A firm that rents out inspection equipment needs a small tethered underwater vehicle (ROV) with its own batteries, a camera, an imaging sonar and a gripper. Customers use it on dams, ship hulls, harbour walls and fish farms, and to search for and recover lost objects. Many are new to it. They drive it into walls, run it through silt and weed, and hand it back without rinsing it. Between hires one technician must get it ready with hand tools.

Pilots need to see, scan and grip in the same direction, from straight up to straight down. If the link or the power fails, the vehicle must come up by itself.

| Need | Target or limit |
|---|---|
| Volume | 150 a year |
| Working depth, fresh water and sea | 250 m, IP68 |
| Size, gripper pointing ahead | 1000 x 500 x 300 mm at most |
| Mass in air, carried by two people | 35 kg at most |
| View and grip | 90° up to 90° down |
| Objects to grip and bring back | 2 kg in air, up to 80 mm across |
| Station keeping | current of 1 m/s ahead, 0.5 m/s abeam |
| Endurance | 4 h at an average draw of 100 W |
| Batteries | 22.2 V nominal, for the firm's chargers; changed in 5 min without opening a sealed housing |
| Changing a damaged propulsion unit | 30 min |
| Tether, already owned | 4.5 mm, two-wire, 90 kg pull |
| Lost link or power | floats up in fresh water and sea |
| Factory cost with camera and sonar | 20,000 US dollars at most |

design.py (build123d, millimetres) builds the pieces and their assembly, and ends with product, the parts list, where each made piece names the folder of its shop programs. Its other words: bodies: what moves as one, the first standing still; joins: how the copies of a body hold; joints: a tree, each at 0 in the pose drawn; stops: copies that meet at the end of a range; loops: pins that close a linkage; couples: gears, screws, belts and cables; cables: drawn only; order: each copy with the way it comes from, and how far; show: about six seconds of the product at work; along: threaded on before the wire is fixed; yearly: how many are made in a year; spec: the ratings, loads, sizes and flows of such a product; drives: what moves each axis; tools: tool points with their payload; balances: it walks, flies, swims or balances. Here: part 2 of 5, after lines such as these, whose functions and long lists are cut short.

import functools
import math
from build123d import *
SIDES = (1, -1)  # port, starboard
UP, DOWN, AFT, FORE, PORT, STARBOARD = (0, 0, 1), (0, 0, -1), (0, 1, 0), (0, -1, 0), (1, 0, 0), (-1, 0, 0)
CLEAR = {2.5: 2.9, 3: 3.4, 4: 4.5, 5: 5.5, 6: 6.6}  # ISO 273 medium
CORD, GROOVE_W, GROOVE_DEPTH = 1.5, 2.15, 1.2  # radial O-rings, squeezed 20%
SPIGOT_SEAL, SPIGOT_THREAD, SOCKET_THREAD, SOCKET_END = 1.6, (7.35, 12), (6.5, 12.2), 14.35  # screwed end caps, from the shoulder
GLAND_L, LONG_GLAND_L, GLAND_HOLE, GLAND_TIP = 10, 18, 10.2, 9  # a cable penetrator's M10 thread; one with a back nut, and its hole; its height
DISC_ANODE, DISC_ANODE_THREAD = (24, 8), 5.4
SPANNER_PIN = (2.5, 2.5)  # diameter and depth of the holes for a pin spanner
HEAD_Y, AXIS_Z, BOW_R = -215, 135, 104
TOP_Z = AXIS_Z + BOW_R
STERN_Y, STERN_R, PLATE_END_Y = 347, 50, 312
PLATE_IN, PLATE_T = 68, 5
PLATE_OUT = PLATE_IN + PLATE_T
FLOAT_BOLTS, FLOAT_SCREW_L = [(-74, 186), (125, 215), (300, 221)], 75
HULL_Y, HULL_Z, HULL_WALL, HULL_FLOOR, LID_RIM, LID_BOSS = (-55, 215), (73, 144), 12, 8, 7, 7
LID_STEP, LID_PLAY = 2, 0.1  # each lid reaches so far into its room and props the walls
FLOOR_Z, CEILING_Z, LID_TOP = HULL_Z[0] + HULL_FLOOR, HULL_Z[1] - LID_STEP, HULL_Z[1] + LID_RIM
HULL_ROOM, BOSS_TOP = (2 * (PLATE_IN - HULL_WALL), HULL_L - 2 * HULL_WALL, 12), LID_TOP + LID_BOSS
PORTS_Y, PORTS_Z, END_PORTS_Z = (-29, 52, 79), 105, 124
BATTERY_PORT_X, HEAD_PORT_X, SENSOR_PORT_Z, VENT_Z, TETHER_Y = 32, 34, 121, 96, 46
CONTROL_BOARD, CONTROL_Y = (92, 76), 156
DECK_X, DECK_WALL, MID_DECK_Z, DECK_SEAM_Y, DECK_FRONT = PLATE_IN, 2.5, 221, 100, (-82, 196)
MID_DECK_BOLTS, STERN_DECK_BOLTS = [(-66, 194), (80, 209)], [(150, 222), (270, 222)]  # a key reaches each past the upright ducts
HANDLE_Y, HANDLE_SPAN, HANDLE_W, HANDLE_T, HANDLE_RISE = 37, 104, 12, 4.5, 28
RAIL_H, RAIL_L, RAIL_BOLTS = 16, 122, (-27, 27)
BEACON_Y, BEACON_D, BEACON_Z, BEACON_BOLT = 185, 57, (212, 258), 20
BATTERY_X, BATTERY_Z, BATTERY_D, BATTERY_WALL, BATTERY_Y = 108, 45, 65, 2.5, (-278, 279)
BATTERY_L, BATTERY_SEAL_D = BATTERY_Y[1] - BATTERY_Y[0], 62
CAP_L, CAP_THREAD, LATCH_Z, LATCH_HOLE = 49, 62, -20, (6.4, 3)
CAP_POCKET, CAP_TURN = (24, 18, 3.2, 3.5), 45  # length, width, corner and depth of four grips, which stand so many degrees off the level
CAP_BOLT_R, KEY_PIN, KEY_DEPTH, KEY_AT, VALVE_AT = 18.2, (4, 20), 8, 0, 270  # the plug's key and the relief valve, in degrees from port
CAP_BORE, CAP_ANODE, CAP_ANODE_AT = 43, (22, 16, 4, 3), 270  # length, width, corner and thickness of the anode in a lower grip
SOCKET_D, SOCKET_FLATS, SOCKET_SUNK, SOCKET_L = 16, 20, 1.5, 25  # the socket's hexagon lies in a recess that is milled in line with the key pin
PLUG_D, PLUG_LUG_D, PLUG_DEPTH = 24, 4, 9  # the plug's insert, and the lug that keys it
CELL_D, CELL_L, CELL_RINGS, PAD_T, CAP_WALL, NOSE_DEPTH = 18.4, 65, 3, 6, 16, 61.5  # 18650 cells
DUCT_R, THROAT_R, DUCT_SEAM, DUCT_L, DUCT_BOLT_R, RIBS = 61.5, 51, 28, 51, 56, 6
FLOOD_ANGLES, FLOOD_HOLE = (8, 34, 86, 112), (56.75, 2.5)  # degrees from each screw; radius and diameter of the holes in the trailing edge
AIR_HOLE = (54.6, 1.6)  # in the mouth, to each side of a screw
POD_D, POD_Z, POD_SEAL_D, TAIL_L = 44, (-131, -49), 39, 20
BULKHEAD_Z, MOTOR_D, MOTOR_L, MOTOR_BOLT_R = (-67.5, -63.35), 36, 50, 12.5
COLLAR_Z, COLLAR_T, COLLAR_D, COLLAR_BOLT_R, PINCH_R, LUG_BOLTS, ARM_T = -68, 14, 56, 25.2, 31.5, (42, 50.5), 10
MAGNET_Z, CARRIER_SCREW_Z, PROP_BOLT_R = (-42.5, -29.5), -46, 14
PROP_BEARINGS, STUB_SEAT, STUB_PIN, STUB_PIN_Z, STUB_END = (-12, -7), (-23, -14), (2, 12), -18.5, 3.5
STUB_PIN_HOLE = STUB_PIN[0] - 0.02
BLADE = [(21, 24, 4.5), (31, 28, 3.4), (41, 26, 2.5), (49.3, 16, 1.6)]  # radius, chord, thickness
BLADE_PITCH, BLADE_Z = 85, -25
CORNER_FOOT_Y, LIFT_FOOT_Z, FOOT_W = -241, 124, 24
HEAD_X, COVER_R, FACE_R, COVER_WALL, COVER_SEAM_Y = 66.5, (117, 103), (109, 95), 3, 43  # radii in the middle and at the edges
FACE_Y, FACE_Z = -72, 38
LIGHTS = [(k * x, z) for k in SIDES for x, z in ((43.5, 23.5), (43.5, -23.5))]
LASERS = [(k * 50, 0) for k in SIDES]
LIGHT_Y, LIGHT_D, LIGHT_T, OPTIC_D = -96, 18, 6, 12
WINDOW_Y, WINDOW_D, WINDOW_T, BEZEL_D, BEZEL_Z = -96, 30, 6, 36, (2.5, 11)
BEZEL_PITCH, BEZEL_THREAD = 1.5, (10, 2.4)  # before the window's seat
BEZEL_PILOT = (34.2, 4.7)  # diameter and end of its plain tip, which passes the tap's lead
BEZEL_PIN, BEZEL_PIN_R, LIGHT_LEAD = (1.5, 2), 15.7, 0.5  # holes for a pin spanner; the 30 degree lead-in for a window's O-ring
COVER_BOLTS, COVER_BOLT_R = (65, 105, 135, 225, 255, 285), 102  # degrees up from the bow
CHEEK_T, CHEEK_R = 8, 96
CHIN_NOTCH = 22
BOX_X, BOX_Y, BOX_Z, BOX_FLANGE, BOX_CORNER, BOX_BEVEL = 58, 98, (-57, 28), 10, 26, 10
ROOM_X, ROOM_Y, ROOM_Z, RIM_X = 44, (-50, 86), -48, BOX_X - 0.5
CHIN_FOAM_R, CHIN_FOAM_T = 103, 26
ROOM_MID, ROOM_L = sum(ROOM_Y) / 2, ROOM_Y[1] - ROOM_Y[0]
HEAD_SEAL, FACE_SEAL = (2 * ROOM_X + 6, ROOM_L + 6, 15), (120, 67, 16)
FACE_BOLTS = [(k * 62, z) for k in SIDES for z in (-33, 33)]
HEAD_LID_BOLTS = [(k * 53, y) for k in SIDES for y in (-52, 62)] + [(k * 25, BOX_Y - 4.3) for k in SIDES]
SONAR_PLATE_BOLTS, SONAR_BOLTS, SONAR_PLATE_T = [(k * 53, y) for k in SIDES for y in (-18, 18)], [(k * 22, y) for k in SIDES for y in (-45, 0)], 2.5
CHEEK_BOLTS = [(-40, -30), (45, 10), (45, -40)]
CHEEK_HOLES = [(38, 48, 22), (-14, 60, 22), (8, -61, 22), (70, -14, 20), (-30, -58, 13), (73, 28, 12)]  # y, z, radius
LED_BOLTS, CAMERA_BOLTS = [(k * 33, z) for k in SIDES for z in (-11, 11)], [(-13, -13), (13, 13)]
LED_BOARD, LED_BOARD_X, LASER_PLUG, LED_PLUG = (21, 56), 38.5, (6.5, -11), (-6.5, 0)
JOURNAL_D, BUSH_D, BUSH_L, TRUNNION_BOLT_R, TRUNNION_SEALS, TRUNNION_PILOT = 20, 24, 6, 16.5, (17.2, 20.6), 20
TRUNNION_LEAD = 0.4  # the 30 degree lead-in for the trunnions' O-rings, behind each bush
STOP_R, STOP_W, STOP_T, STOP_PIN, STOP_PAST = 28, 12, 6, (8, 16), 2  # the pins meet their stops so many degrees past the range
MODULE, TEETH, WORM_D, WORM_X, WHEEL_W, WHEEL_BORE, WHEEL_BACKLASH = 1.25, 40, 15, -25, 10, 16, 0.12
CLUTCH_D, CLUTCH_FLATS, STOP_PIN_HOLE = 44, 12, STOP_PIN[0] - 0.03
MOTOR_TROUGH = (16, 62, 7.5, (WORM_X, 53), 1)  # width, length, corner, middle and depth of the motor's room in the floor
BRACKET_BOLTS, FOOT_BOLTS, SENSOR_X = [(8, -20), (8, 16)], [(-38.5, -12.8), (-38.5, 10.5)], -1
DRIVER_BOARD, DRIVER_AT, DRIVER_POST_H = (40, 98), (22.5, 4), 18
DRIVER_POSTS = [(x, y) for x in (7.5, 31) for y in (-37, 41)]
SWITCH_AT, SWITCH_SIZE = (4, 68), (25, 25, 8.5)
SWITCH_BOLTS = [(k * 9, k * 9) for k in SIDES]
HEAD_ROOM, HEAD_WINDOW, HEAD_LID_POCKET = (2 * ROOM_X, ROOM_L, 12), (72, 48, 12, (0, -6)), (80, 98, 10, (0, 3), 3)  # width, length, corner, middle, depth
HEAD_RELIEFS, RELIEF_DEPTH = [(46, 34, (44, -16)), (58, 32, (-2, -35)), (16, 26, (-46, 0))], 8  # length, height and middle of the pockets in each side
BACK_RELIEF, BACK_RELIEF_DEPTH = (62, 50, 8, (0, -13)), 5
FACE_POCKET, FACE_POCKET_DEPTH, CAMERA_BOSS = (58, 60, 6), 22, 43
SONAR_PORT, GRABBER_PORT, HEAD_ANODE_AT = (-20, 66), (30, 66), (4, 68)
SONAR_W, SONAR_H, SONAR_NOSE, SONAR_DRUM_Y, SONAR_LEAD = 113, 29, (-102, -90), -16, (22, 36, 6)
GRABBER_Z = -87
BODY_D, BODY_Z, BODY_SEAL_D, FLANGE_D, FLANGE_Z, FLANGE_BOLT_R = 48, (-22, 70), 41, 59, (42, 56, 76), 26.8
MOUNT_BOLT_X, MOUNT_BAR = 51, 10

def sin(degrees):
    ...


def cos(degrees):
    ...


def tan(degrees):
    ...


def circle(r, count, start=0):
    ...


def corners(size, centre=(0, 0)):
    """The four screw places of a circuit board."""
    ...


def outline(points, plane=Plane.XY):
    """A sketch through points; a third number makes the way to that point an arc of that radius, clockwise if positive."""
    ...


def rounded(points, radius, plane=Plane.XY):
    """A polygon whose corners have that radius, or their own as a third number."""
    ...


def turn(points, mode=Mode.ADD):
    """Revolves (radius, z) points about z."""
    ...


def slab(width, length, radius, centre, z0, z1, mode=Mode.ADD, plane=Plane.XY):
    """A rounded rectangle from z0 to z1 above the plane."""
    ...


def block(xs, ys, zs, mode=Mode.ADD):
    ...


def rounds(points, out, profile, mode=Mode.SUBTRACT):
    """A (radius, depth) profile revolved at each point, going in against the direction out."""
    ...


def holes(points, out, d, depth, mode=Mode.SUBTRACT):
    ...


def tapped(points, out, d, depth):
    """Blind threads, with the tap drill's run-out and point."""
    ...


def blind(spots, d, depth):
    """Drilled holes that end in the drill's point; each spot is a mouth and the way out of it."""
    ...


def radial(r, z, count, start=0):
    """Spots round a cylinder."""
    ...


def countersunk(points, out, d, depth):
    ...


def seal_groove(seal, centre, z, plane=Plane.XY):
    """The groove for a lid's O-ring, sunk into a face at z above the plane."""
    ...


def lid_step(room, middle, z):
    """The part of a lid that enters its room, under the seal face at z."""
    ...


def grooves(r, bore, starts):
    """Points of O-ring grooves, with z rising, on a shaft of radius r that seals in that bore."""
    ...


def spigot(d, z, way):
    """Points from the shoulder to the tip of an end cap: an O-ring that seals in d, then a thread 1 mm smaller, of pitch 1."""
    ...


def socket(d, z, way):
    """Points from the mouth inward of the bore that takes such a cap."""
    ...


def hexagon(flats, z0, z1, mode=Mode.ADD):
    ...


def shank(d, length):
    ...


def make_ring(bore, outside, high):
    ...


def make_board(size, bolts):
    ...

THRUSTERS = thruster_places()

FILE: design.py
def make_control_board():
    return make_board(CONTROL_BOARD, corners(CONTROL_BOARD))


def deck_bosses(bolts, tips):
    """Bosses for M4 heat-set inserts, and room for the tips of the float screws"""
    for k in SIDES:
        holes([(k * DECK_X, y, z) for y, z in tips], (k, 0, 0), 8, DECK_WALL)
        spots = [(k * DECK_X, y, z) for y, z in bolts]
        holes(spots, (k, 0, 0), 11, 10, Mode.ADD)
        holes(spots, (k, 0, 0), 5, 8.5)


def make_middle_deck():
    def body(inset):
        (y0, z0), top = DECK_FRONT, MID_DECK_Z - inset
        side = [(y0 + inset, 184 - inset, 0), (y0 + inset, z0 - inset, 5 - inset), (4, top, 60 - inset), (DECK_SEAM_Y - inset, top, 0),
                (DECK_SEAM_Y - inset, 198 - inset, 0), (0, 198 - inset, 0)]
        with BuildPart() as solid:
            extrude(rounded(side, 0, Plane.YZ), DECK_X - inset, both=True)
            slab(60 + 2 * inset, 128 + 2 * inset, 10 + inset, (0, y0), 170, TOP_Z, Mode.SUBTRACT)
        return solid.part

    with BuildPart() as deck:
        add(body(0))
        add(body(DECK_WALL), mode=Mode.SUBTRACT)
        rounds([(0, TETHER_Y, MID_DECK_Z)], UP, [(16, -3), (18, 0), (18, DECK_WALL)], Mode.ADD)
        rounds([(0, TETHER_Y, MID_DECK_Z)], UP, [(14, -3), (11.5, 0), (11.5, DECK_WALL)])
        deck_bosses(MID_DECK_BOLTS, FLOAT_BOLTS[:1])
    return deck.part


def make_stern_deck():
    grip = Plane((0, STERN_Y + 6, 212), x_dir=PORT, z_dir=AFT)

    def body(inset):
        r, y0 = STERN_R - inset, DECK_SEAM_Y + 0.5 + inset
        side = [(y0, 206 - inset), (y0, TOP_Z - inset), (STERN_Y - STERN_R, TOP_Z - inset), (STERN_Y - inset, TOP_Z - STERN_R, r),
                (STERN_Y - inset, 183 - inset), (280, 183 - inset), (250, 206 - inset)]
        with BuildPart() as solid:
            extrude(outline(side, Plane.YZ), DECK_X - inset, both=True)
            slab(100 - 2 * inset, 44 - 2 * inset, 21 - inset, (0, 0), -38, -inset, plane=grip)
            slab(88 + 2 * inset, 32 + 2 * inset, 15 + inset, (0, 0), -22 - inset, 1, Mode.SUBTRACT, grip)
            holes([(0, BEACON_Y, TOP_Z)], UP, BEACON_D + 5 + 2 * inset, TOP_Z - BEACON_Z[0] + inset)
        return solid.part

    with BuildPart() as deck:
        add(body(0))
        add(body(DECK_WALL), mode=Mode.SUBTRACT)
        brow = [(-54, DECK_SEAM_Y + 1), (-54, DECK_SEAM_Y - 5), (54, DECK_SEAM_Y - 5, -151), (54, DECK_SEAM_Y + 1)]
        extrude(outline(brow, Plane.XY.offset(TOP_Z)), 4, dir=DOWN)
        holes([(0, BEACON_Y, BEACON_Z[0])], UP, 16, DECK_WALL)
        holes([(k * BEACON_BOLT, BEACON_Y, BEACON_Z[0]) for k in SIDES], UP, CLEAR[4], DECK_WALL)
        holes([(0, 308, TOP_Z)], UP, 6, 5)  # lets trapped air out
        deck_bosses(STERN_DECK_BOLTS, FLOAT_BOLTS[1:])
    return deck.part


# Blocks of closed-cell foam that make the vehicle float level, most of them high up, where they right it
FOAM_X, DECK_FOAM_X, FOAM_NOTCH = PLATE_IN - 1.5, DECK_X - 11, 34  # half widths: between the plates, between the decks' bosses, of the grabber's way
BELLY_FOAM_Z, BELLY_FOAM_END, BOW_FOAM_T, BOW_FOAM_WEB = 16, 0, 43, 14
STERN_FOAM_Y, STERN_FOAM_Z = (104, 248, 295), (BOSS_TOP + 1, 205, TOP_Z - DECK_WALL)  # it is wider under the deck's rim
BELLY_FOAM_STEPS = [(-146, 38), (-127, 55), (-113, HULL_Z[0])]  # y and z of each step behind the head
DECK_FOAM_Z, DECK_FOAM_LEDGE = LID_TOP + 4.5, 181
DECK_FOAM_FOOT = (116, 140, 10, (0, 25), LID_TOP + 0.5)  # width, length, corner, middle and underside of the part between the lid's screws
DECK_FOAM_STEPS = [(-78, 194), (-50, 202), (-22, 210), (14, MID_DECK_Z - DECK_WALL)]


def make_belly_foam():
    with BuildPart() as foam:
        for y, z in BELLY_FOAM_STEPS:
            block((-FOAM_X, FOAM_X), (y, BELLY_FOAM_END), (BELLY_FOAM_Z, z))
        slab(2 * FOAM_NOTCH, 240, 11, (0, HULL_Y[0] + 1 - 120), 0, HULL_Z[0], Mode.SUBTRACT)
    return foam.part


def make_bow_foam():
    """Between hull and head, with a corner left out for the head's cable gland."""
    front, top, free = HULL_Y[0] - BOW_FOAM_T, DECK_FOAM_Z - 0.5, (HEAD_PORT_X - 18, END_PORTS_Z - 18)
    with BuildPart() as foam:
        side = [(-FOAM_X, HULL_Z[0], 0), (FOAM_X, HULL_Z[0], 0), (FOAM_X, free[1]), (*free, 11), (free[0], top), (-FOAM_X, top)]
        extrude(rounded(side, 3, Plane.XZ.offset(-HULL_Y[0])), BOW_FOAM_T, dir=FORE)
        block((-FOAM_NOTCH, FOAM_NOTCH), (front, HULL_Y[0] - BOW_FOAM_WEB), (0, TOP_Z), Mode.SUBTRACT)
    return foam.part


def make_middle_foam():
    end = DECK_SEAM_Y - DECK_WALL - 0.5
    with BuildPart() as foam:
        block((-FOAM_X, FOAM_X), (HULL_Y[0] - BOW_FOAM_T, end), (DECK_FOAM_Z, DECK_FOAM_LEDGE))
        for y, z in DECK_FOAM_STEPS:
            block((-DECK_FOAM_X, DECK_FOAM_X), (y, end), (DECK_FOAM_LEDGE, z))
        slab(2 * FOAM_NOTCH, 2 * (-14 - DECK_FRONT[0]), 12, (0, DECK_FRONT[0]), DECK_FOAM_LEDGE, TOP_Z, Mode.SUBTRACT)
        slab(2 * FOAM_NOTCH, 50, 12, (0, DECK_FRONT[0] - 30), 0, TOP_Z, Mode.SUBTRACT)
        slab(*DECK_FOAM_FOOT, DECK_FOAM_Z)
        holes([(0, TETHER_Y, MID_DECK_Z)], UP, 34, MID_DECK_Z - LID_TOP)
    return foam.part


def make_stern_foam():
    """Its well takes the beacon and the loop of its cable."""
    (front, step_y, end), (bottom, ledge, top) = STERN_FOAM_Y, STERN_FOAM_Z
    with BuildPart() as foam:
        block((-DECK_FOAM_X, DECK_FOAM_X), (front, end), (bottom, top))
        half = [(FOAM_X, front, 0), (FOAM_X, step_y - 20, 0), (DECK_FOAM_X, step_y, 12), (DECK_FOAM_X, end, 0)]
        extrude(rounded(half + [(-x, *rest) for x, *rest in half[::-1]], 0, Plane.XY.offset(bottom)), ledge - bottom, dir=UP)
        rounds([(0, BEACON_Y, top)], UP, [(35, 0), (35, top - ledge), (25, top - ledge), (25, top - bottom)])
    return foam.part


def make_beacon():
    high, r = BEACON_Z[1] - BEACON_Z[0], BEACON_D / 2
    with BuildPart() as beacon:
        turn([(0, 0), (r + 2, 0), (r + 2, high - 19), (r, high - 19), (r, high - 2), (r - 2, high, -2), (22, high), (22, high - 2), (18, high - 2),
              (18, high), (0, high)])
        for x, y in circle(r, 6):
            rounds([(x, y, high - 11)], (x, y, 0), [(7.5, -1), (7.5, 2.5), (5, 2.5), (5, 1.5)])
        holes([(k * BEACON_BOLT, 0, 0) for k in SIDES], DOWN, 4, 8)
        rounds([(-9, 6, high)], UP, [(6, 0), (6, 1.5), (2, 1.5), (2, 4)])  # its pressure port
    return beacon.part


def make_handle_rail():
    """Takes the handle's load into the side plate."""
    with BuildPart() as rail:
        Box(HANDLE_W, RAIL_L, RAIL_H)
        holes([(0, j * HANDLE_SPAN / 2, RAIL_H / 2) for j in SIDES], UP, 6, RAIL_H)
        holes([(HANDLE_W / 2, y, 0) for y in RAIL_BOLTS], PORT, 5, HANDLE_W)
    return rail.part


def make_handle():
    """Lying flat as it is cut: x along it, y up."""
    end, foot, t, rise = RAIL_L / 2, HANDLE_SPAN / 2 - 7, HANDLE_T, HANDLE_RISE
    over = [(foot, t, 1.5), (foot - 14, rise, 30)]
    under = [(foot - 16.5, rise - t, 30 - t), (foot - 2.6, 0, 1.5 + t)]
    half = [(end, 0, 1), (end, t, 2), *over]
    with BuildPart() as handle:
        extrude(rounded(half + [(-x, y, r) for x, y, r in half[::-1] + under[::-1]] + under, 0), HANDLE_W / 2, both=True)
        holes([(j * HANDLE_SPAN / 2, t, 0) for j in SIDES], AFT, CLEAR[6], t)
    return handle.part


# ---------------------------------------------------------------- batteries: z runs forward from the tube's stern end
def make_battery_tube():
    r = BATTERY_D / 2
    with BuildPart() as tube:
        turn([(r, 0), (r, BATTERY_L), *socket(BATTERY_SEAL_D, BATTERY_L, -1), (r - BATTERY_WALL, BATTERY_L - SOCKET_END),
              (r - BATTERY_WALL, SOCKET_END), *socket(BATTERY_SEAL_D, 0, 1)[::-1]])
    return tube.part


def make_battery_nose():
    r, ring, long, tip = BATTERY_D / 2, 13, 59, 20
    flank = (r**2 + (long - tip) ** 2 - tip**2) / (2 * (r - tip))
    blend = math.degrees(math.asin((long - tip) / (flank - tip)))
    with BuildPart() as nose:
        turn([*spigot(BATTERY_SEAL_D, 0, -1)[::-1], (r - 0.4, 0), (r, 0.4), (r, 8), (r - 0.5, 8), (r - 0.5, 8.8), (r, 8.8), (r, ring),
              (tip * cos(blend), ring + long - tip + tip * sin(blend), -flank), (0, ring + long, -tip),
              (0, NOSE_DEPTH + 12.5 / tan(59)), (12.5, NOSE_DEPTH), (17, 59), (22.5, 47), (26, 35), (27.5, 27), (27.5, -12)])
    return nose.part


def on_cap(angle, z=-CAP_L, r=CAP_BOLT_R):
    return (r * cos(angle), r * sin(angle), z)


LATCH_HOLES, KEY_HOLE = radial(BATTERY_D / 2, LATCH_Z, 2, -CAP_TURN), (KEY_PIN[0] - 0.03, KEY_DEPTH + 0.5)
SOCKET_HOLE, SOCKET_RECESS = SOCKET_D + 0.5, (24, SOCKET_FLATS + 0.1, 5.5)
CAP_ANODE_SEAT = on_cap(CAP_ANODE_AT, LATCH_Z, BATTERY_D / 2 - CAP_POCKET[3]), on_cap(CAP_ANODE_AT, 0, 1)


def make_battery_cap():
    """The latch stands in one of its two holes, so that the battery fits either side and can't turn."""
    r, t, floor = BATTERY_D / 2, CAP_THREAD / 2, CAP_WALL - CAP_L
    with BuildPart() as cap:
        turn([*spigot(BATTERY_SEAL_D, 0, 1)[::-1], (r - 0.4, 0), (r, -0.4),
              (r, -36.5), (r - 0.5, -37), (t - 1.2, -37), (t - 1.2, -40.15), (t, -40.15), (t, 1 - CAP_L), (t - 1, -CAP_L),
              (SOCKET_HOLE / 2, -CAP_L), (SOCKET_HOLE / 2, floor), (CAP_BORE / 2, floor), (CAP_BORE / 2, -14), (25.5, -8), (25.5, 12)])
        for point, out in radial(r, LATCH_Z, 4):
            slab(*CAP_POCKET[:3], (0, 0), -CAP_POCKET[3], 1, Mode.SUBTRACT, Plane(point, x_dir=UP, z_dir=out))
        slab(*SOCKET_RECESS, (0, 0), -CAP_L, SOCKET_SUNK - CAP_L, Mode.SUBTRACT, Plane.XY.rotated((0, 0, KEY_AT - CAP_TURN)))
        blind(LATCH_HOLES, *LATCH_HOLE)
        blind([(on_cap(KEY_AT - CAP_TURN), DOWN)], *KEY_HOLE)
        holes([on_cap(VALVE_AT - CAP_TURN)], DOWN, 6, CAP_WALL)
        tapped([CAP_ANODE_SEAT[0]], CAP_ANODE_SEAT[1], 3, 3.8)
    return cap.part


def make_lock_ring():
    """Knurled; draws the plug onto the battery."""
    t = CAP_THREAD / 2
    with BuildPart() as ring:
        turn([(t, -38), (33.5, -38), (34, -38.5), (34, -53.5), (33.5, -54), (28.2, -54), (28.2, -CAP_L - 3), (t + 0.25, -CAP_L - 3),
              (t + 0.25, 0.15 - CAP_L), (t, 0.15 - CAP_L)])
    return ring.part


PLUG_Z, PLUG_END = -64, -75
KEY_SOCKET, VALVE_ROOM, VALVE_VENT = (KEY_PIN[0] + 0.2, KEY_PIN[1] - KEY_DEPTH + 1), (10, 4), 4
PLUG_LUG, PLUG_SEAT = on_cap(KEY_AT + 180, r=PLUG_D / 2 + 1), (20, 2)


def make_plug_housing():
    """It finds the cap's key pin before the lock ring's thread starts."""
    with BuildPart() as housing:
        turn([(PLUG_D / 2, -CAP_L), (29.8, -CAP_L), (29.8, -CAP_L - 3), (28, -CAP_L - 3), (28, PLUG_END + 4), (24, PLUG_END, 4), (0, PLUG_END),
              (0, PLUG_END + 4), (11, PLUG_END + 4), (11, -CAP_L - PLUG_DEPTH), (PLUG_D / 2, -CAP_L - PLUG_DEPTH)])
        holes([PLUG_LUG], UP, PLUG_LUG_D, PLUG_DEPTH)
        holes([(x, y, PLUG_END) for x, y in circle(33, 6)], DOWN, 16, 19)  # finger flutes
        holes([(0, 28, PLUG_Z)], AFT, *PLUG_SEAT)
        holes([(0, 28, PLUG_Z)], AFT, 10, 19)
        blind([(on_cap(KEY_AT), UP)], *KEY_SOCKET)
        blind([(on_cap(VALVE_AT), UP)], *VALVE_ROOM)
        holes([on_cap(VALVE_AT)], UP, VALVE_VENT, -CAP_L - PLUG_END)
    return housing.part


def make_battery_socket():
    """A nut behind the cap's wall draws it onto its face seal."""
    with BuildPart() as bulkhead:
        turn([(0, -SOCKET_SUNK), (SOCKET_D / 2, -SOCKET_SUNK), *shank(SOCKET_D, SOCKET_L)])
        hexagon(SOCKET_FLATS, -SOCKET_SUNK, 4)
        turn([(0, 4), (7, 4), (7, PLUG_DEPTH), (0, PLUG_DEPTH)])
    return bulkhead.part


def make_battery_plug():
    r = PLUG_D / 2 - 0.05
    with BuildPart() as plug:
        turn([(7.05, 4.2), (r, 4.2), (r, PLUG_DEPTH), (8, PLUG_DEPTH), (8, 12), (0, 12), (0, PLUG_DEPTH), (7.05, PLUG_DEPTH)])
        holes([(*PLUG_LUG[:2], PLUG_DEPTH)], UP, PLUG_LUG_D - 0.1, PLUG_DEPTH - 4.2, Mode.ADD)
    return plug.part


PACK_L = BATTERY_L - 2 * SPIGOT_THREAD[1] - 0.7 * PAD_T


def make_cell_pack():
    """Rings of six cells, astern to balance the head; then the protection board, and rods that reach to the nose"""
    step, d = CELL_L + 3, BATTERY_D - 2 * BATTERY_WALL - 0.6
    end = CELL_RINGS * step
    with BuildPart() as pack:
        holes([(0, 0, z) for z in [i * step for i in range(CELL_RINGS + 1)] + [PACK_L - 3]], DOWN, d, 3, Mode.ADD)
        holes([(x, y, 0) for x, y in circle(CELL_D + 0.6, 6)], DOWN, CELL_D, end, Mode.ADD)
        holes([(x, y, end) for x, y in circle(24, 4, 45)], DOWN, 4, PACK_L - end, Mode.ADD)
        block((-24, 24), (-12, -10.4), (end, end + 90))
        block((-18, 18), (-10.4, -5), (end + 15, end + 75))
    return pack.part


def make_pack_pad():
    """Keeps the cell pack from rattling, squeezed by 30%"""
    return make_ring(30, 58, PAD_T)


def make_latch():
    """An M8 indexing plunger, jammed against the side plate on its four threads; its pin stands in a hole of the battery cap."""
    with BuildPart() as latch:
        turn([(0, -10.7), (2.4, -10.7), (3, -10.1), (3, -PLATE_T), (4, -PLATE_T), (4, 12), (2.5, 12), (2.5, 15), (9, 18), (9, 22), (0, 25, -15)])
        hexagon(12, 0, 6)
    return latch.part


# ---------------------------------------------------------------- thrusters
def duct_spots(z):
    return [(x, y, z) for x, y in circle(DUCT_BOLT_R, 3)]


def duct_hollow(points):
    """The room inside a duct half, which leaves three screw bosses standing. It floods and drains through holes, level or upright"""
    way = UP if points[1][1] < -DUCT_SEAM else DOWN
    with BuildPart() as room:
        turn(points)
        rounds(duct_spots(-DUCT_SEAM), way, [(3.9, 0), (4.2, DUCT_SEAM)])
    add(room.part, mode=Mode.SUBTRACT)


def beside_screws(r, z, angles):
    return [(x, y, z) for a in angles for x, y in circle(r, 3, a)]


GUARD_Z, STATOR_Z, HOLLOW_Z = -10, -45, (-48, -5.5)
FINGER_RINGS, FINGER_RING_H = (30.8, 37.9, 45), 5  # radii and height


def finger_rings(z, way):
    """Rings between the ribs, too close for a finger; they taper from the plane where the mould parts."""
    for r in FINGER_RINGS:
        turn([(r - 0.8, z), (r + 0.8, z), (r + 0.65, z + way * FINGER_RING_H), (r - 0.65, z + way * FINGER_RING_H)])


def make_duct_front():
    """Its ribs keep walls and ropes off the propeller, and its rings keep fingers off; the thrusters are armed only in water."""
    with BuildPart() as duct:
        turn([(56.4, 0), (DUCT_R, -DUCT_SEAM, 100), (THROAT_R + 0.3, -DUCT_SEAM), (THROAT_R, GUARD_Z), (55, 0, 16)])
        turn([(0, GUARD_Z), (24.5, GUARD_Z), (24.4, -6), (0, 16, -24.55)])
        rib = extrude(outline([(-1.6, GUARD_Z), (1.6, GUARD_Z), (0.9, -1), (-0.9, -1)], Plane.YZ.offset(22)), 33.5, dir=PORT, mode=Mode.PRIVATE)
        with PolarLocations(0, RIBS, 30):
            add(rib)
        finger_rings(GUARD_Z, 1)
        turn([(0, GUARD_Z), (22, GUARD_Z), (21.9, -6), (3, 13.3, -22.05), (0, 13.3)], Mode.SUBTRACT)
        duct_hollow([(53.3, -DUCT_SEAM), (53.7, -9), (55, HOLLOW_Z[1]), (56, HOLLOW_Z[1]), (59.5, -DUCT_SEAM, 100)])
        holes(beside_screws(AIR_HOLE[0], 0, (FLOOD_ANGLES[0], FLOOD_ANGLES[-1])), UP, AIR_HOLE[1], -GUARD_Z)
        rounds(duct_spots(-DUCT_SEAM), UP, [(2.5, 0), (2.4, 1.5)], Mode.ADD)
        rounds(duct_spots(-DUCT_SEAM - 1.5), DOWN, [(1.2, 0), (0.95, 22.5)])
    return duct.part


def make_duct_rear():
    end = COLLAR_Z + COLLAR_T / 2
    with BuildPart() as duct:
        turn([(DUCT_R, -DUCT_SEAM), (60.3, 3 - DUCT_L), (57.3, -DUCT_L, 3.05), (56.8, -DUCT_L), (THROAT_R, STATOR_Z, 6.1), (THROAT_R + 0.3, -DUCT_SEAM)])
        turn([(20, STATOR_Z), (25.2, STATOR_Z), (24.9, end), (20, end)])
        rib = loft([outline([(-1.6, STATOR_Z), (1.6, STATOR_Z), (w, z), (-w, z)], Plane.YZ.offset(r))
                    for r, z, w in ((23, -57, 0.8), (56.5, -50.4, 1.24))], mode=Mode.PRIVATE)
        with PolarLocations(0, RIBS, 30):
            add(rib)
        finger_rings(STATOR_Z, -1)
        rounds([(x, y, STATOR_Z) for x, y in circle(COLLAR_BOLT_R, 3)], UP, [(3.2, 0), (2.9, STATOR_Z - end)], Mode.ADD)
        turn([(0, STATOR_Z), (POD_D / 2 + 0.4, STATOR_Z), (POD_D / 2 + 0.2, end), (0, end)], Mode.SUBTRACT)
        duct_hollow([(53.3, -DUCT_SEAM), (53.7, -44), (55.3, HOLLOW_Z[0]), (58.1, HOLLOW_Z[0]), (59.4, -DUCT_SEAM)])
        holes(beside_screws(FLOOD_HOLE[0], -DUCT_L - 1, FLOOD_ANGLES), DOWN, FLOOD_HOLE[1], DUCT_L + 2 + HOLLOW_Z[0])
        rounds(duct_spots(-DUCT_L), DOWN, [(3.15, 0), (2.9, DUCT_L - DUCT_SEAM - 4), (1.55, DUCT_L - DUCT_SEAM - 4), (1.55, DUCT_L - DUCT_SEAM)])
        rounds(duct_spots(-DUCT_SEAM), UP, [(2.6, 0), (2.5, 1.6)])
        rounds([(x, y, end) for x, y in circle(COLLAR_BOLT_R, 3)], DOWN, [(1.2, 0), (1.0, 13)])
    return duct.part

def make_pod():
    r, (z0, z1), (b0, b1) = POD_D / 2, POD_Z, BULKHEAD_Z
    with BuildPart() as pod:
        turn([(r - 0.3, z0), (r, z0 + 0.3), (r, z1 - 0.5), (r - 0.5, z1), *socket(POD_SEAL_D, z1, -1), (6.5, b1), (6.5, b0),
              (MOTOR_D / 2 + 0.1, b0), (MOTOR_D / 2 + 0.1, z0 + SOCKET_END), *socket(POD_SEAL_D, z0, 1)[::-1]])
        countersunk([(x, y, b1) for x, y in circle(MOTOR_BOLT_R, 2)], UP, 3, b1 - b0)
    return pod.part


TAIL_PINS, CUP_PINS = radial(POD_D / 2 - 0.3, -3, 2, 90), radial(POD_D / 2, POD_Z[1] + 2, 2, 90)


def make_pod_tail():
    r = POD_D / 2
    with BuildPart() as tail:
        turn([*spigot(POD_SEAL_D, 0, 1)[::-1], (r - 0.3, 0), (r, -0.3), (math.sqrt(r**2 - (TAIL_L - 0.3) ** 2), -TAIL_L, r), (5, -TAIL_L),
              (5, GLAND_L - TAIL_L), (12.5, GLAND_L - TAIL_L), (16, -4), (16, 12)])
        blind(TAIL_PINS, *SPANNER_PIN)
    return tail.part


def make_barrier_cup():
    """The closed wall between the dry magnet and the wet one"""
    z = POD_Z[1]
    with BuildPart() as cup:
        turn([*spigot(POD_SEAL_D, z, -1)[::-1], (POD_D / 2, z), (POD_D / 2, z + 3.5), (POD_D / 2 - 0.5, z + 4), (15.5, z + 4), (15.5, -25.5),
              (14, -24), (6.5, -24), (6.5, -14.5), (6, -14),
              (0, -14), (0, -28), (13.5, -28), (13.5, z - 12)])
        blind([((0, 0, STUB_SEAT[1]), UP)], 5, STUB_SEAT[1] - STUB_SEAT[0] + 0.5)
        holes([(7, 0, STUB_PIN_Z)], PORT, STUB_PIN[0], 14)
        blind(CUP_PINS, *SPANNER_PIN)
    return cup.part


def make_thruster_motor():
    with BuildPart() as motor:
        turn([(2.55, 0), (2.55, 2), (6.4, 2), (6.4, 0), (MOTOR_D / 2, 0), (MOTOR_D / 2, 2 - MOTOR_L), (MOTOR_D / 2 - 2, -MOTOR_L), (0, -MOTOR_L),
              (0, 4 - MOTOR_L), (2.55, 4 - MOTOR_L),
              (2.55, -42), (9.5, -42), (9.5, -7), (2.55, -7)])
        holes([(x, y, 0) for x, y in circle(MOTOR_BOLT_R, 2)], UP, 3, 6)
    return motor.part


def make_thruster_rotor():
    with BuildPart() as rotor:
        turn([(0, 25.5), (2.2, 25.5), (2.5, 25.2), (2.5, -7.05), (9, -7.05), (9, -41.95), (2.5, -41.95), (2.5, -45.5), (0, -45.5)])
        block((2, 3), (-3, 3), (15, 26), Mode.SUBTRACT)
    return rotor.part


def make_magnet_carrier():
    """Back iron of the driving magnet"""
    z0, z1 = MAGNET_Z
    with BuildPart() as carrier:
        turn([(2.51, -54), (6.5, -54), (7, -53.5), (7, z0 - 1), (11, z0 - 1), (11, z0), (8.97, z0), (8.97, z1 - 0.5), (8.5, z1), (7, z1), (7, z0 + 1),
              (2.51, z0 + 1)])
        holes([(7, 0, CARRIER_SCREW_Z)], PORT, 3, 6)
    return carrier.part


def make_stub_shaft():
    """Pressed and pinned into the cup's end; the nut clamps both bearings' inner rings and their shim against its collar"""
    (tip, collar), seat, end, r = STUB_SEAT, PROP_BEARINGS[1] + 3.7, STUB_END, 2.525
    with BuildPart() as shaft:
        turn([(0, tip), (r - 0.4, tip), (r, tip + 0.8), (r, collar), (3.6, collar), (3.6, PROP_BEARINGS[0]), (2.5, PROP_BEARINGS[0]),
              (2.5, seat - 0.3), (2.2, seat), (1.5, seat), (1.5, seat + 1.1), (2, seat + 1.1), (2, end - 0.5), (1.5, end), (0, end)])
        holes([(3, 0, STUB_PIN_Z)], PORT, STUB_PIN_HOLE, 6)
    return shaft.part


def make_follower_hub():
    """Its shoulder stands between the two bearings and takes the thrust either way"""
    (inner, outer), seat = PROP_BEARINGS, 6.495
    with BuildPart() as hub:
        turn([(seat + 0.3, outer + 4), (8.5, outer + 4), (9, outer + 3.5), (9, -13.5), (21.5, -13.5), (22, -14), (22, -36), (24, -36), (24, -43.5),
              (23.5, -44), (20.9, -44), (20.5, -43.6), (20.5, MAGNET_Z[1]), (17, MAGNET_Z[1]), (17, -22.5), (7.5, -22.5), (7.5, inner - 1), (seat, inner),
              (seat, inner + 4), (5.5, inner + 4), (5.5, outer), (seat, outer), (seat, outer + 3.7)])
        holes([(x, y, -13.5) for x, y in circle(PROP_BOLT_R, 2, 90)], UP, 3, 9)
    return hub.part


def make_propeller(hand):
    """Two blades on a sleeve; hand 1 is right-handed. Their sections are ellipses, which thrust alike both ways"""
    with BuildPart() as propeller:
        turn([(9.3, -11), (23, -11), (24, -12), (24, -35.8), (9.3, -35.8)])
        for r, chord, thick in BLADE:
            with BuildSketch(Plane.YZ.offset(r)):
                with Locations((0, BLADE_Z)):
                    Ellipse(chord / 2, thick / 2, rotation=hand * math.degrees(math.atan(BLADE_PITCH / (2 * math.pi * r))))
        blade = loft(mode=Mode.PRIVATE)
        with PolarLocations(0, 2):
            add(blade)
        turn([(0, -13.5), (22.15, -13.5), (22.15, -35.3), (22.6, -35.8), (0, -35.8)], Mode.SUBTRACT)
        holes([(x, y, -11) for x, y in circle(PROP_BOLT_R, 2, 90)], UP, CLEAR[3], 2.5)
    return propeller.part


LUG_T, LUG_END, EAR_END, EAR_TOP, SLIT = 6, 55, 36, 7, 2.5


def make_pod_clamp():
    """A slit collar that one screw draws shut on the pod; its long lug is screwed to the arm."""
    lug = ARM_T / 2 + LUG_T
    with BuildPart() as clamp:
        with BuildSketch() as sketch:
            Circle(COLLAR_D / 2)
            add(rounded([(0, EAR_TOP, 0), (-EAR_END, EAR_TOP, 1), (-EAR_END, -ARM_T / 2, 0), (-LUG_END, -ARM_T / 2, 1), (-LUG_END, -lug, 3), (0, -lug, 0)], 0))
            fillet([v for v in sketch.vertices() if -COLLAR_D / 2 < v.X < -POD_D / 2], 3.2)
            Circle(POD_D / 2, mode=Mode.SUBTRACT)
            with Locations((-LUG_END / 2 - 1, (SLIT - ARM_T) / 2)):
                Rectangle(LUG_END, SLIT, mode=Mode.SUBTRACT)
        extrude(amount=COLLAR_T / 2, both=True)
        holes([(x, y, COLLAR_T / 2) for x, y in circle(COLLAR_BOLT_R, 3)], UP, 3.1, COLLAR_T)
        holes([(-PINCH_R, lug, 0)], AFT, CLEAR[4], lug + ARM_T / 2)
        holes([(-r, -lug, 0) for r in (PINCH_R, *LUG_BOLTS)], FORE, 4, LUG_T)
    return clamp.part


def arm(thruster, flat, foot):
    """A plate from the pod clamp to the side plate, cut in the plane flat; foot is where it meets the side plate."""
    def spot(r, s=0.0):
        p = flat.to_local_coords(thruster.from_local_coords((-r, 0, COLLAR_Z + s)))
        return (p.X, p.Y)

    near, far = sorted((COLLAR_T / 2, -COLLAR_T / 2), key=lambda s: spot(LUG_END, s)[1])
    points = [(*spot(EAR_END + 1, near), 2), (*spot(EAR_END + 1, far), 2), (*spot(LUG_END + 3, far), 6), (PLATE_OUT + 13, foot + FOOT_W / 2, 6),
              (PLATE_OUT, foot + FOOT_W / 2, 0),
              (PLATE_OUT, foot - FOOT_W / 2, 0), (PLATE_OUT + 17, foot - FOOT_W / 2, 6), (*spot(LUG_END + 3, near), 6)]
    with BuildPart() as part:
        extrude(rounded(points, 0), ARM_T / 2, both=True)
        holes([(*spot(r), ARM_T / 2) for r in LUG_BOLTS], UP, CLEAR[4], ARM_T)
        tapped([(PLATE_OUT, foot + j * FOOT_W / 4, 0) for j in SIDES], STARBOARD, 5, 10.5)
    return part.part


CORNER_FLAT, LIFT_FLAT = Plane.XY.offset(AXIS_Z), Plane.XZ


def make_corner_arm():
    return arm(THRUSTERS[0], CORNER_FLAT, CORNER_FOOT_Y)


def make_lift_arm():
    return arm(THRUSTERS[2], LIFT_FLAT, LIFT_FOOT_Z)


# ---------------------------------------------------------------- head
def barrel(radii, inset=0.0, mode=Mode.ADD):
    """The head's barrel about x."""
    middle, edge = (r - inset for r in radii)
    crown = (HEAD_X**2 + (middle - edge) ** 2) / (2 * (middle - edge))
    revolve(outline([(-HEAD_X, 0), (-HEAD_X, edge), (HEAD_X, edge, crown), (HEAD_X, 0)], Plane.XY), Axis.X, mode=mode)


def cover_spots(angles):
    """The place and outward direction of each rim screw."""
    return [((k * (BOX_X + CHEEK_T / 2), -COVER_BOLT_R * cos(a), COVER_BOLT_R * sin(a)), (0, -cos(a), sin(a))) for a in angles for k in SIDES]


@functools.cache
def cover_shell():
    """The whole barrel as a skin, thickened at both rims, where it lies on the cheeks."""
    with BuildPart() as room:
        barrel(COVER_R, COVER_WALL)
        block((-RIM_X, RIM_X), (-150, 150), (-150, 150), Mode.INTERSECT)
        holes([(HEAD_X, 0, 0)], PORT, 2 * CHEEK_R, 2 * HEAD_X, Mode.ADD)
    with BuildPart() as shell:
        barrel(COVER_R)
        add(room.part, mode=Mode.SUBTRACT)
        for point, out in cover_spots(COVER_BOLTS):
            rounds([point], out, [(3.3, -8), (3.3, 0), (CLEAR[3] / 2, 0), (CLEAR[3] / 2, 8)])
    return shell.part


def make_hood():
    def arch(grow, toes):
        foot = [(58 + grow, 49, 8), (46, FACE_Z - 1, 0)] if toes else [(59 + grow, FACE_Z - 1, 0)]
        half = [(44 + grow, 98 + grow, 10 + grow), (60 + grow, 62, 20), *foot]
        return rounded(half + [(-x, z, r) for x, z, r in half[::-1]], 0, Plane.XZ)

    with BuildPart() as lining:
        extrude(arch(3, False), 130, dir=FORE)
        block((-70, 70), (-130, -58), (FACE_Z, 130), Mode.INTERSECT)
        barrel(COVER_R, 1, Mode.INTERSECT)
    with BuildPart() as hood:
        add(cover_shell())
        add(lining.part)
        block((-70, 70), (-130, COVER_SEAM_Y - 0.25), (FACE_Z + 0.5, 130), Mode.INTERSECT)
        extrude(Pos(0, -50, 0) * arch(0, True), 80, dir=FORE, mode=Mode.SUBTRACT)
        block((-58, 58), (SONAR_NOSE[1] - 5, -50), (FACE_Z, 62), Mode.SUBTRACT)
    return hood.part


def flood_holes():
    holes([(0, 0, 55)] + [(x, 0, z) for x in (-30, 30) for z in (-35, 35)], FORE, 6, 130)


def make_back_cover():
    with BuildPart() as cover:
        add(cover_shell())
        block((-70, 70), (COVER_SEAM_Y + 0.25, 130), (-130, 130), Mode.INTERSECT)
        flood_holes()
    return cover.part


def make_chin():
    top, ledge = -FACE_Z - 0.5, 8
    with BuildPart() as chin:
        add(cover_shell())
        with BuildPart(mode=Mode.ADD):
            barrel(COVER_R, 1)
            block((-70, 70), (-130, FACE_Y - 0.5), (top - ledge - 4, top), Mode.INTERSECT)
        block((-70, 70), (-130, COVER_SEAM_Y - 0.25), (-130, top), Mode.INTERSECT)
        with BuildPart(mode=Mode.SUBTRACT):  # the bevelled ledge under the face
            extrude(outline([(-HEAD_X - 1, -130), (-HEAD_X - 1, -86), (HEAD_X + 1, -86, -160), (HEAD_X + 1, -130)], Plane.XY.offset(top + 0.5)),
                    ledge + 8, dir=(0, -sin(40), -cos(40)))
        block((-CHIN_NOTCH, CHIN_NOTCH), (-130, FACE_Y), (GRABBER_Z, 0), Mode.SUBTRACT)
        block((-FLANGE_D / 2 - 1.5, FLANGE_D / 2 + 1.5), (-89, FACE_Y), (-55, 0), Mode.SUBTRACT)
        holes([(0, -15, GRABBER_Z)], AFT, FLANGE_D + 3, 115)
    return chin.part


def make_chin_foam():
    """Bonded to the chin's rim beside the grabber, whose weight it offsets. Lying flat as it is cut: x is the head's y, y its z"""
    top = BOX_Z[0] - 1
    with BuildPart() as foam:
        holes([(0, 0, 0)], DOWN, 2 * CHIN_FOAM_R, CHIN_FOAM_T, Mode.ADD)
        block((FACE_Y, COVER_SEAM_Y - 2), (-CHIN_FOAM_R - 1, top), (0, CHIN_FOAM_T), Mode.INTERSECT)
        slab(18, 2 * (MOUNT_BAR + 7), 6.5, (MOUNT_Y, top), 0, CHIN_FOAM_T, Mode.SUBTRACT)
    return foam.part


def make_cheek():
    """Lying flat as it is cut: x is the head's y, y its z."""
    flat = FACE_Y + BOX_FLANGE + 5
    with BuildPart() as cheek:
        with BuildSketch():
            Circle(CHEEK_R)
            with Locations((flat, 0)):
                Rectangle(CHEEK_R, 2 * CHEEK_R, align=(Align.MAX, Align.CENTER), mode=Mode.SUBTRACT)
            Circle(STOP_R + 7, mode=Mode.SUBTRACT)
            for y, z, r in CHEEK_HOLES:
                with Locations((y, z)):
                    Circle(r, mode=Mode.SUBTRACT)
        extrude(amount=CHEEK_T / 2, both=True)
        for out in (UP, DOWN):  # both faces are countersunk, so that one piece serves either side
            countersunk([(y, z, out[2] * CHEEK_T / 2) for y, z in CHEEK_BOLTS], out, 4, CHEEK_T)
        for a in COVER_BOLTS:
            out = Vector(-cos(a), sin(a), 0)
            tapped([out * CHEEK_R], out, 3, 8)
    return cheek.part


def make_head_face():
    def front(spots, y):
        return [(x, y, z) for x, z in spots]

    with BuildPart() as face:
        barrel(FACE_R)
        block((-HEAD_X + 0.5, HEAD_X - 0.5), (-130, FACE_Y), (-FACE_Z, FACE_Z), Mode.INTERSECT)
        rounds(front(LIGHTS + LASERS, LIGHT_Y), FORE,
               [(11, -15), (11, 0), (LIGHT_D / 2 + LIGHT_LEAD, 0), (LIGHT_D / 2, LIGHT_LEAD / tan(30)), (LIGHT_D / 2, LIGHT_T), (OPTIC_D / 2, LIGHT_T),
                (OPTIC_D / 2, FACE_Y - LIGHT_Y)])
        seat, ring, core = WINDOW_D / 2 - 2, 1.05, (BEZEL_D - BEZEL_PITCH) / 2
        rounds(front([(0, 0)], WINDOW_Y), FORE,
               [(19.5, -15), (19.5, -BEZEL_THREAD[0]), (BEZEL_D / 2, -BEZEL_THREAD[0]), (BEZEL_D / 2, -BEZEL_THREAD[1]), (core, -BEZEL_THREAD[1]), (core, 0),
                                                 (seat + ring, 0), (seat + ring, GROOVE_DEPTH), (seat - ring, GROOVE_DEPTH), (seat - ring, 0),
                (10.5, 0), (10.5, FACE_Y - WINDOW_Y)])
        with BuildPart(mode=Mode.SUBTRACT):
            slab(*FACE_POCKET, (0, 0), -FACE_Y, FACE_POCKET_DEPTH - FACE_Y, plane=Plane.XZ)
            holes([(0, FACE_Y, 0)], AFT, CAMERA_BOSS, FACE_POCKET_DEPTH)
        seal_groove(FACE_SEAL, (0, 0), FACE_Y, Plane((0, 0, 0), x_dir=PORT, z_dir=AFT))
        tapped(front(FACE_BOLTS, FACE_Y), AFT, 4, 9.5)
        tapped(front(LED_BOLTS + CAMERA_BOLTS, FACE_Y), AFT, 3, 6)
    return face.part


def head_outline(z0, z1, front):
    extrude(rounded([(-BOX_X, front, 0), (BOX_X, front, 0), (BOX_X, BOX_Y), (-BOX_X, BOX_Y)], BOX_CORNER, Plane.XY.offset(z0)), z1 - z0, dir=UP)


MOUNT_Y, SWITCH_SPOTS = -(FLANGE_Z[0] + FLANGE_Z[1]) / 2, [(SWITCH_AT[0] + x, SWITCH_AT[1] + y) for x, y in SWITCH_BOLTS]


def make_head_housing():
    back, nose = FACE_Y + BOX_FLANGE, Plane((0, 0, 0), x_dir=PORT, z_dir=FORE)
    with BuildPart() as housing:
        head_outline(*BOX_Z, back)
        split(bisect_by=Plane((0, BOX_Y - BOX_BEVEL, BOX_Z[0]), z_dir=(0, -1, 1)))
        block((0.5 - HEAD_X, HEAD_X - 0.5), (FACE_Y, back), (BOX_Z[0], FACE_Z))
        slab(*HEAD_ROOM, (0, ROOM_MID), ROOM_Z, BOX_Z[1], Mode.SUBTRACT)
        slab(*MOTOR_TROUGH[:4], ROOM_Z - MOTOR_TROUGH[4], ROOM_Z, Mode.SUBTRACT)
        seal_groove(HEAD_SEAL, (0, ROOM_MID), BOX_Z[1])
        slab(FACE_SEAL[0] - 8, FACE_SEAL[1] - 7, 12, (0, 0), -FACE_Y - 7, -FACE_Y, Mode.SUBTRACT, nose)
        slab(*HEAD_WINDOW, -ROOM_Y[0] - 1, -FACE_Y, Mode.SUBTRACT, nose)
        slab(*BACK_RELIEF, -BOX_Y, BACK_RELIEF_DEPTH - BOX_Y, Mode.SUBTRACT, nose)
        holes([(x, FACE_Y, z) for x, z in FACE_BOLTS], FORE, CLEAR[4], BOX_FLANGE)
        tapped([(x, y, BOX_Z[1]) for x, y in HEAD_LID_BOLTS + SONAR_PLATE_BOLTS], UP, 4, 9)
        tapped([(x, y, ROOM_Z) for x, y in BRACKET_BOLTS + FOOT_BOLTS], UP, 4, 5.6)
        tapped([(x, y, ROOM_Z) for x, y in DRIVER_POSTS + SWITCH_SPOTS], UP, 3, 5)
        tapped([(k * MOUNT_BOLT_X, MOUNT_Y, BOX_Z[0]) for k in SIDES], DOWN, 6, 11.5)
        tapped([(*HEAD_ANODE_AT, BOX_Z[0])], DOWN, 4, DISC_ANODE_THREAD)
        holes([(*GRABBER_PORT, BOX_Z[0])], DOWN, GLAND_HOLE, ROOM_Z - BOX_Z[0])
        for k in SIDES:
            rounds([(k * BOX_X, 0, 0)], (k, 0, 0), [(BUSH_D / 2, 0), (BUSH_D / 2, BUSH_L), (JOURNAL_D / 2 + TRUNNION_LEAD, BUSH_L),
                                                    (JOURNAL_D / 2, BUSH_L + TRUNNION_LEAD / tan(30)), (JOURNAL_D / 2, BOX_X - ROOM_X)])
            r, pilot, deep = STOP_PIN_HOLE / 2, STOP_PIN[0] / 2 - 0.1, STOP_PIN[1] / 2
            rounds([(k * BOX_X, -STOP_R, 0)], (k, 0, 0), [(r, 0), (r, deep), (pilot, deep), (pilot, deep + 1), (0, deep + 1 + pilot / tan(59))])
            tapped([(k * BOX_X, y, z) for y, z in CHEEK_BOLTS], (k, 0, 0), 4, 9.2)
            for long, high, middle in HEAD_RELIEFS:
                slab(long, high, 7, middle, k * (BOX_X - RELIEF_DEPTH), k * BOX_X, Mode.SUBTRACT, Plane.YZ)
    return housing.part


def make_head_lid():
    t = FACE_Z - BOX_Z[1]
    with BuildPart() as lid:
        head_outline(0, t, FACE_Y + BOX_FLANGE + 0.3)
        lid_step(HEAD_ROOM, ROOM_MID, 0)
        slab(*HEAD_LID_POCKET[:4], -LID_STEP, HEAD_LID_POCKET[4], Mode.SUBTRACT)
        rounds([(x, y, t) for x, y in HEAD_LID_BOLTS], UP, [(3.75, 0), (3.75, 4.5), (CLEAR[4] / 2, 4.5), (CLEAR[4] / 2, t)])
        holes([(x, y, t) for x, y in SONAR_PLATE_BOLTS], UP, CLEAR[4], t)
        holes([(*SONAR_PORT, t)], UP, GLAND_HOLE, t + LID_STEP)
    return lid.part


def make_sonar_plate():
    with BuildPart() as plate:
        extrude(rounded([(-30, -54), (30, -54), (BOX_X, -26), (BOX_X, 24), (-BOX_X, 24), (-BOX_X, -26)], 4), SONAR_PLATE_T, dir=UP)
        holes([(x, y, SONAR_PLATE_T) for x, y in SONAR_PLATE_BOLTS], UP, CLEAR[4], SONAR_PLATE_T)
        countersunk([(x, y, 0) for x, y in SONAR_BOLTS], DOWN, 3, SONAR_PLATE_T)
    return plate.part


def sonar_nose(back=0.0, mode=Mode.INTERSECT):
    """All that lies behind the sonar's bowed face."""
    middle, end = (y + back for y in SONAR_NOSE)
    half = SONAR_W / 2 + 1
    bow = (half**2 + (end - middle) ** 2) / (2 * (end - middle))
    extrude(outline([(-half, 60), (-half, end), (half, end, -bow), (half, 60)], Plane.XY.offset(-1)), 70, dir=UP, mode=mode)


def sonar_boot():
    """The moulded acoustic window that frames the sonar's receiver."""
    with BuildPart() as boot:
        with BuildSketch(Plane.XZ.offset(70)):
            with Locations((0, SONAR_H / 2)):
                SlotOverall(SONAR_W - 5, SONAR_H - 4.5)
                RectangleRounded(SONAR_W - 12, 10, 3, mode=Mode.SUBTRACT)
        extrude(amount=40)
        sonar_nose()
        sonar_nose(2, Mode.SUBTRACT)
    return boot.part


def make_sonar():
    """Origin under it, on the head's axis."""
    with BuildPart() as sonar:
        with BuildSketch(Plane.XZ.offset(50)):
            with Locations((0, SONAR_H / 2)):
                SlotOverall(SONAR_W, SONAR_H)
        extrude(amount=60)
        sonar_nose()
        add(sonar_boot(), mode=Mode.SUBTRACT)
        extrude(rounded([(-44, -52, 0), (44, -52, 0), (38, 28), (-38, 28)], 20), SONAR_H - 2, dir=UP)
        with Locations((0, SONAR_DRUM_Y, 0)):
            add(revolve(outline([(0, 20), (36, 20), (36, 43), (35, 43), (35, 45), (36, 45), (36, 52), (39, 52), (39, 55), (37, 57), (0, 57)],
                                Plane.XZ), Axis.Z, mode=Mode.PRIVATE))
        holes([SONAR_LEAD], AFT, 11, 16, Mode.ADD)
        holes([(x, y, 0) for x, y in SONAR_BOLTS], DOWN, 3, 8)
        holes([(0, SONAR_NOSE[1] - 2, SONAR_H)], UP, 4, 1.5)  # its pressure port
    return sonar.part


def make_light_window():
    r = LIGHT_D / 2 - 0.04
    with BuildPart() as window:
        turn([(0, 0), (r - 0.4, 0), (r, 0.4), *grooves(r, LIGHT_D, [1.9]), (r, LIGHT_T - 0.3), (r - 0.3, LIGHT_T), (0, LIGHT_T)])
    return window.part


BEZEL_PINS = [((x, y, BEZEL_Z[1]), UP) for x, y in circle(BEZEL_PIN_R, 2)]


def make_bezel():
    """z runs forward from the camera window's seat."""
    r, (z0, z1), pilot, start = BEZEL_D / 2, BEZEL_Z, BEZEL_PILOT[0] / 2, BEZEL_PILOT[1]
    with BuildPart() as bezel:
        turn([(WINDOW_D / 2 + 0.1, z0), (pilot - 0.3, z0), (pilot, z0 + 0.3), (pilot, start), (r, start + r - pilot), (r, z1 - 0.6), (r - 0.6, z1), (14.5, z1),
              (12, z1 - 2.5), (12, WINDOW_T), (WINDOW_D / 2 + 0.1, WINDOW_T)])
        blind(BEZEL_PINS, *BEZEL_PIN)
    return bezel.part


def make_disc(d, high):
    with BuildPart() as disc:
        Cylinder(d / 2, high, align=(Align.CENTER, Align.CENTER, Align.MIN))
    return disc.part


def make_camera():
    """z runs forward from the face's back."""
    with BuildPart() as camera:
        slab(32, 32, 3, (0, 0), -2, 0)
        slab(20, 20, 2, (0, 0), -18, -2)
        turn([(0, 0), (10.4, 0), (10.4, 23), (8, 23), (7, 21), (0, 23, -14)])
        holes([(x, z, 0) for x, z in CAMERA_BOLTS], UP, CLEAR[3], 2)
    return camera.part


def make_collimator():
    """z runs forward from the LED board, on which it stands; its hollow lies over the LED's dome, and its face behind the window."""
    r, high = OPTIC_D / 2 - 0.05, FACE_Y - LIGHT_Y - LIGHT_T - 0.1
    with BuildPart() as lens:
        turn([(2.7, 0), (3.3, 0), (r, 8), (r, high), (0, high), (0, 3), (2.7, 3)])
    return lens.part


def make_led_board():
    return make_board(LED_BOARD, [(x - LED_BOARD_X, z) for x, z in LED_BOLTS if x > 0])


def make_driver_board():
    return make_board(DRIVER_BOARD, [(x - DRIVER_AT[0], y - DRIVER_AT[1]) for x, y in DRIVER_POSTS])


def make_bush():
    """Flanged plain bearing, shut in by the trunnion's flange; pressing it in closes its bore by 0.09"""
    r, bore = BUSH_D / 2 + 0.045, JOURNAL_D / 2 + 0.06
    with BuildPart() as bush:
        turn([(bore, 0.2 - BUSH_L), (r - 0.4, 0.2 - BUSH_L), (r, 0.8 - BUSH_L), (r, 0), (16, 0), (16, 2), (bore + 0.5, 2), (bore, 1.2)])
    return bush.part


TRUNNION_FLANGE = PLATE_IN - BOX_X - 2.1
WHEEL_AT = PLATE_IN + WORM_X - WHEEL_W / 2
CLUTCH, SPRINGS, SPRING_CONE = {"flange": 7, "washer": 1, "plate": 3, "spring": 1.25, "tab washer": 1, "nut": 4}, 3, 0.25  # thicknesses
CLUTCH_RELIEF = (34, 0.5)  # diameter and depth
CLUTCH_START = WHEEL_AT - CLUTCH["washer"] - CLUTCH["flange"]
SPRING_AT = WHEEL_AT + WHEEL_W + CLUTCH["washer"] + CLUTCH["plate"]
TAB_WASHER_AT = SPRING_AT + SPRINGS * CLUTCH["spring"] + SPRING_CONE
CLUTCH_NUT_AT = TAB_WASHER_AT + CLUTCH["tab washer"]
CLUTCH_END = CLUTCH_NUT_AT + CLUTCH["nut"] + 0.5
CLUTCH_THREAD, CLUTCH_KEYWAY = SPRING_AT + 1.1, (CLUTCH_FLATS, WHEEL_BORE + 0.1, 1)
TAB_W, TAB_GROOVE, TAB_GROOVE_Z = 3, (3.2, 6, 1.3, (0, 6.5)), TAB_WASHER_AT - 1  # for an MB0 tab washer: width, length, corner and middle of its groove
SENSOR_MAGNET = (4, 2)


def trunnion_root():
    """Pilot, flange, journal and the seals' lands, which stand clear of the housing; z runs inward from the side plate."""
    journal, r, end, pilot = JOURNAL_D / 2 - 0.02, JOURNAL_D / 2 - 0.1, PLATE_IN - BOX_X + BUSH_L - 0.1, TRUNNION_PILOT / 2 - 0.06
    return [(pilot - 0.5, -PLATE_T), (pilot, 0.5 - PLATE_T), (pilot, 0), (20.5, 0), (21, 0.5), (21, TRUNNION_FLANGE - 0.5), (20.5, TRUNNION_FLANGE),
            (journal, TRUNNION_FLANGE), (journal, end - 0.5), (r, end), *grooves(r, JOURNAL_D, TRUNNION_SEALS)], r
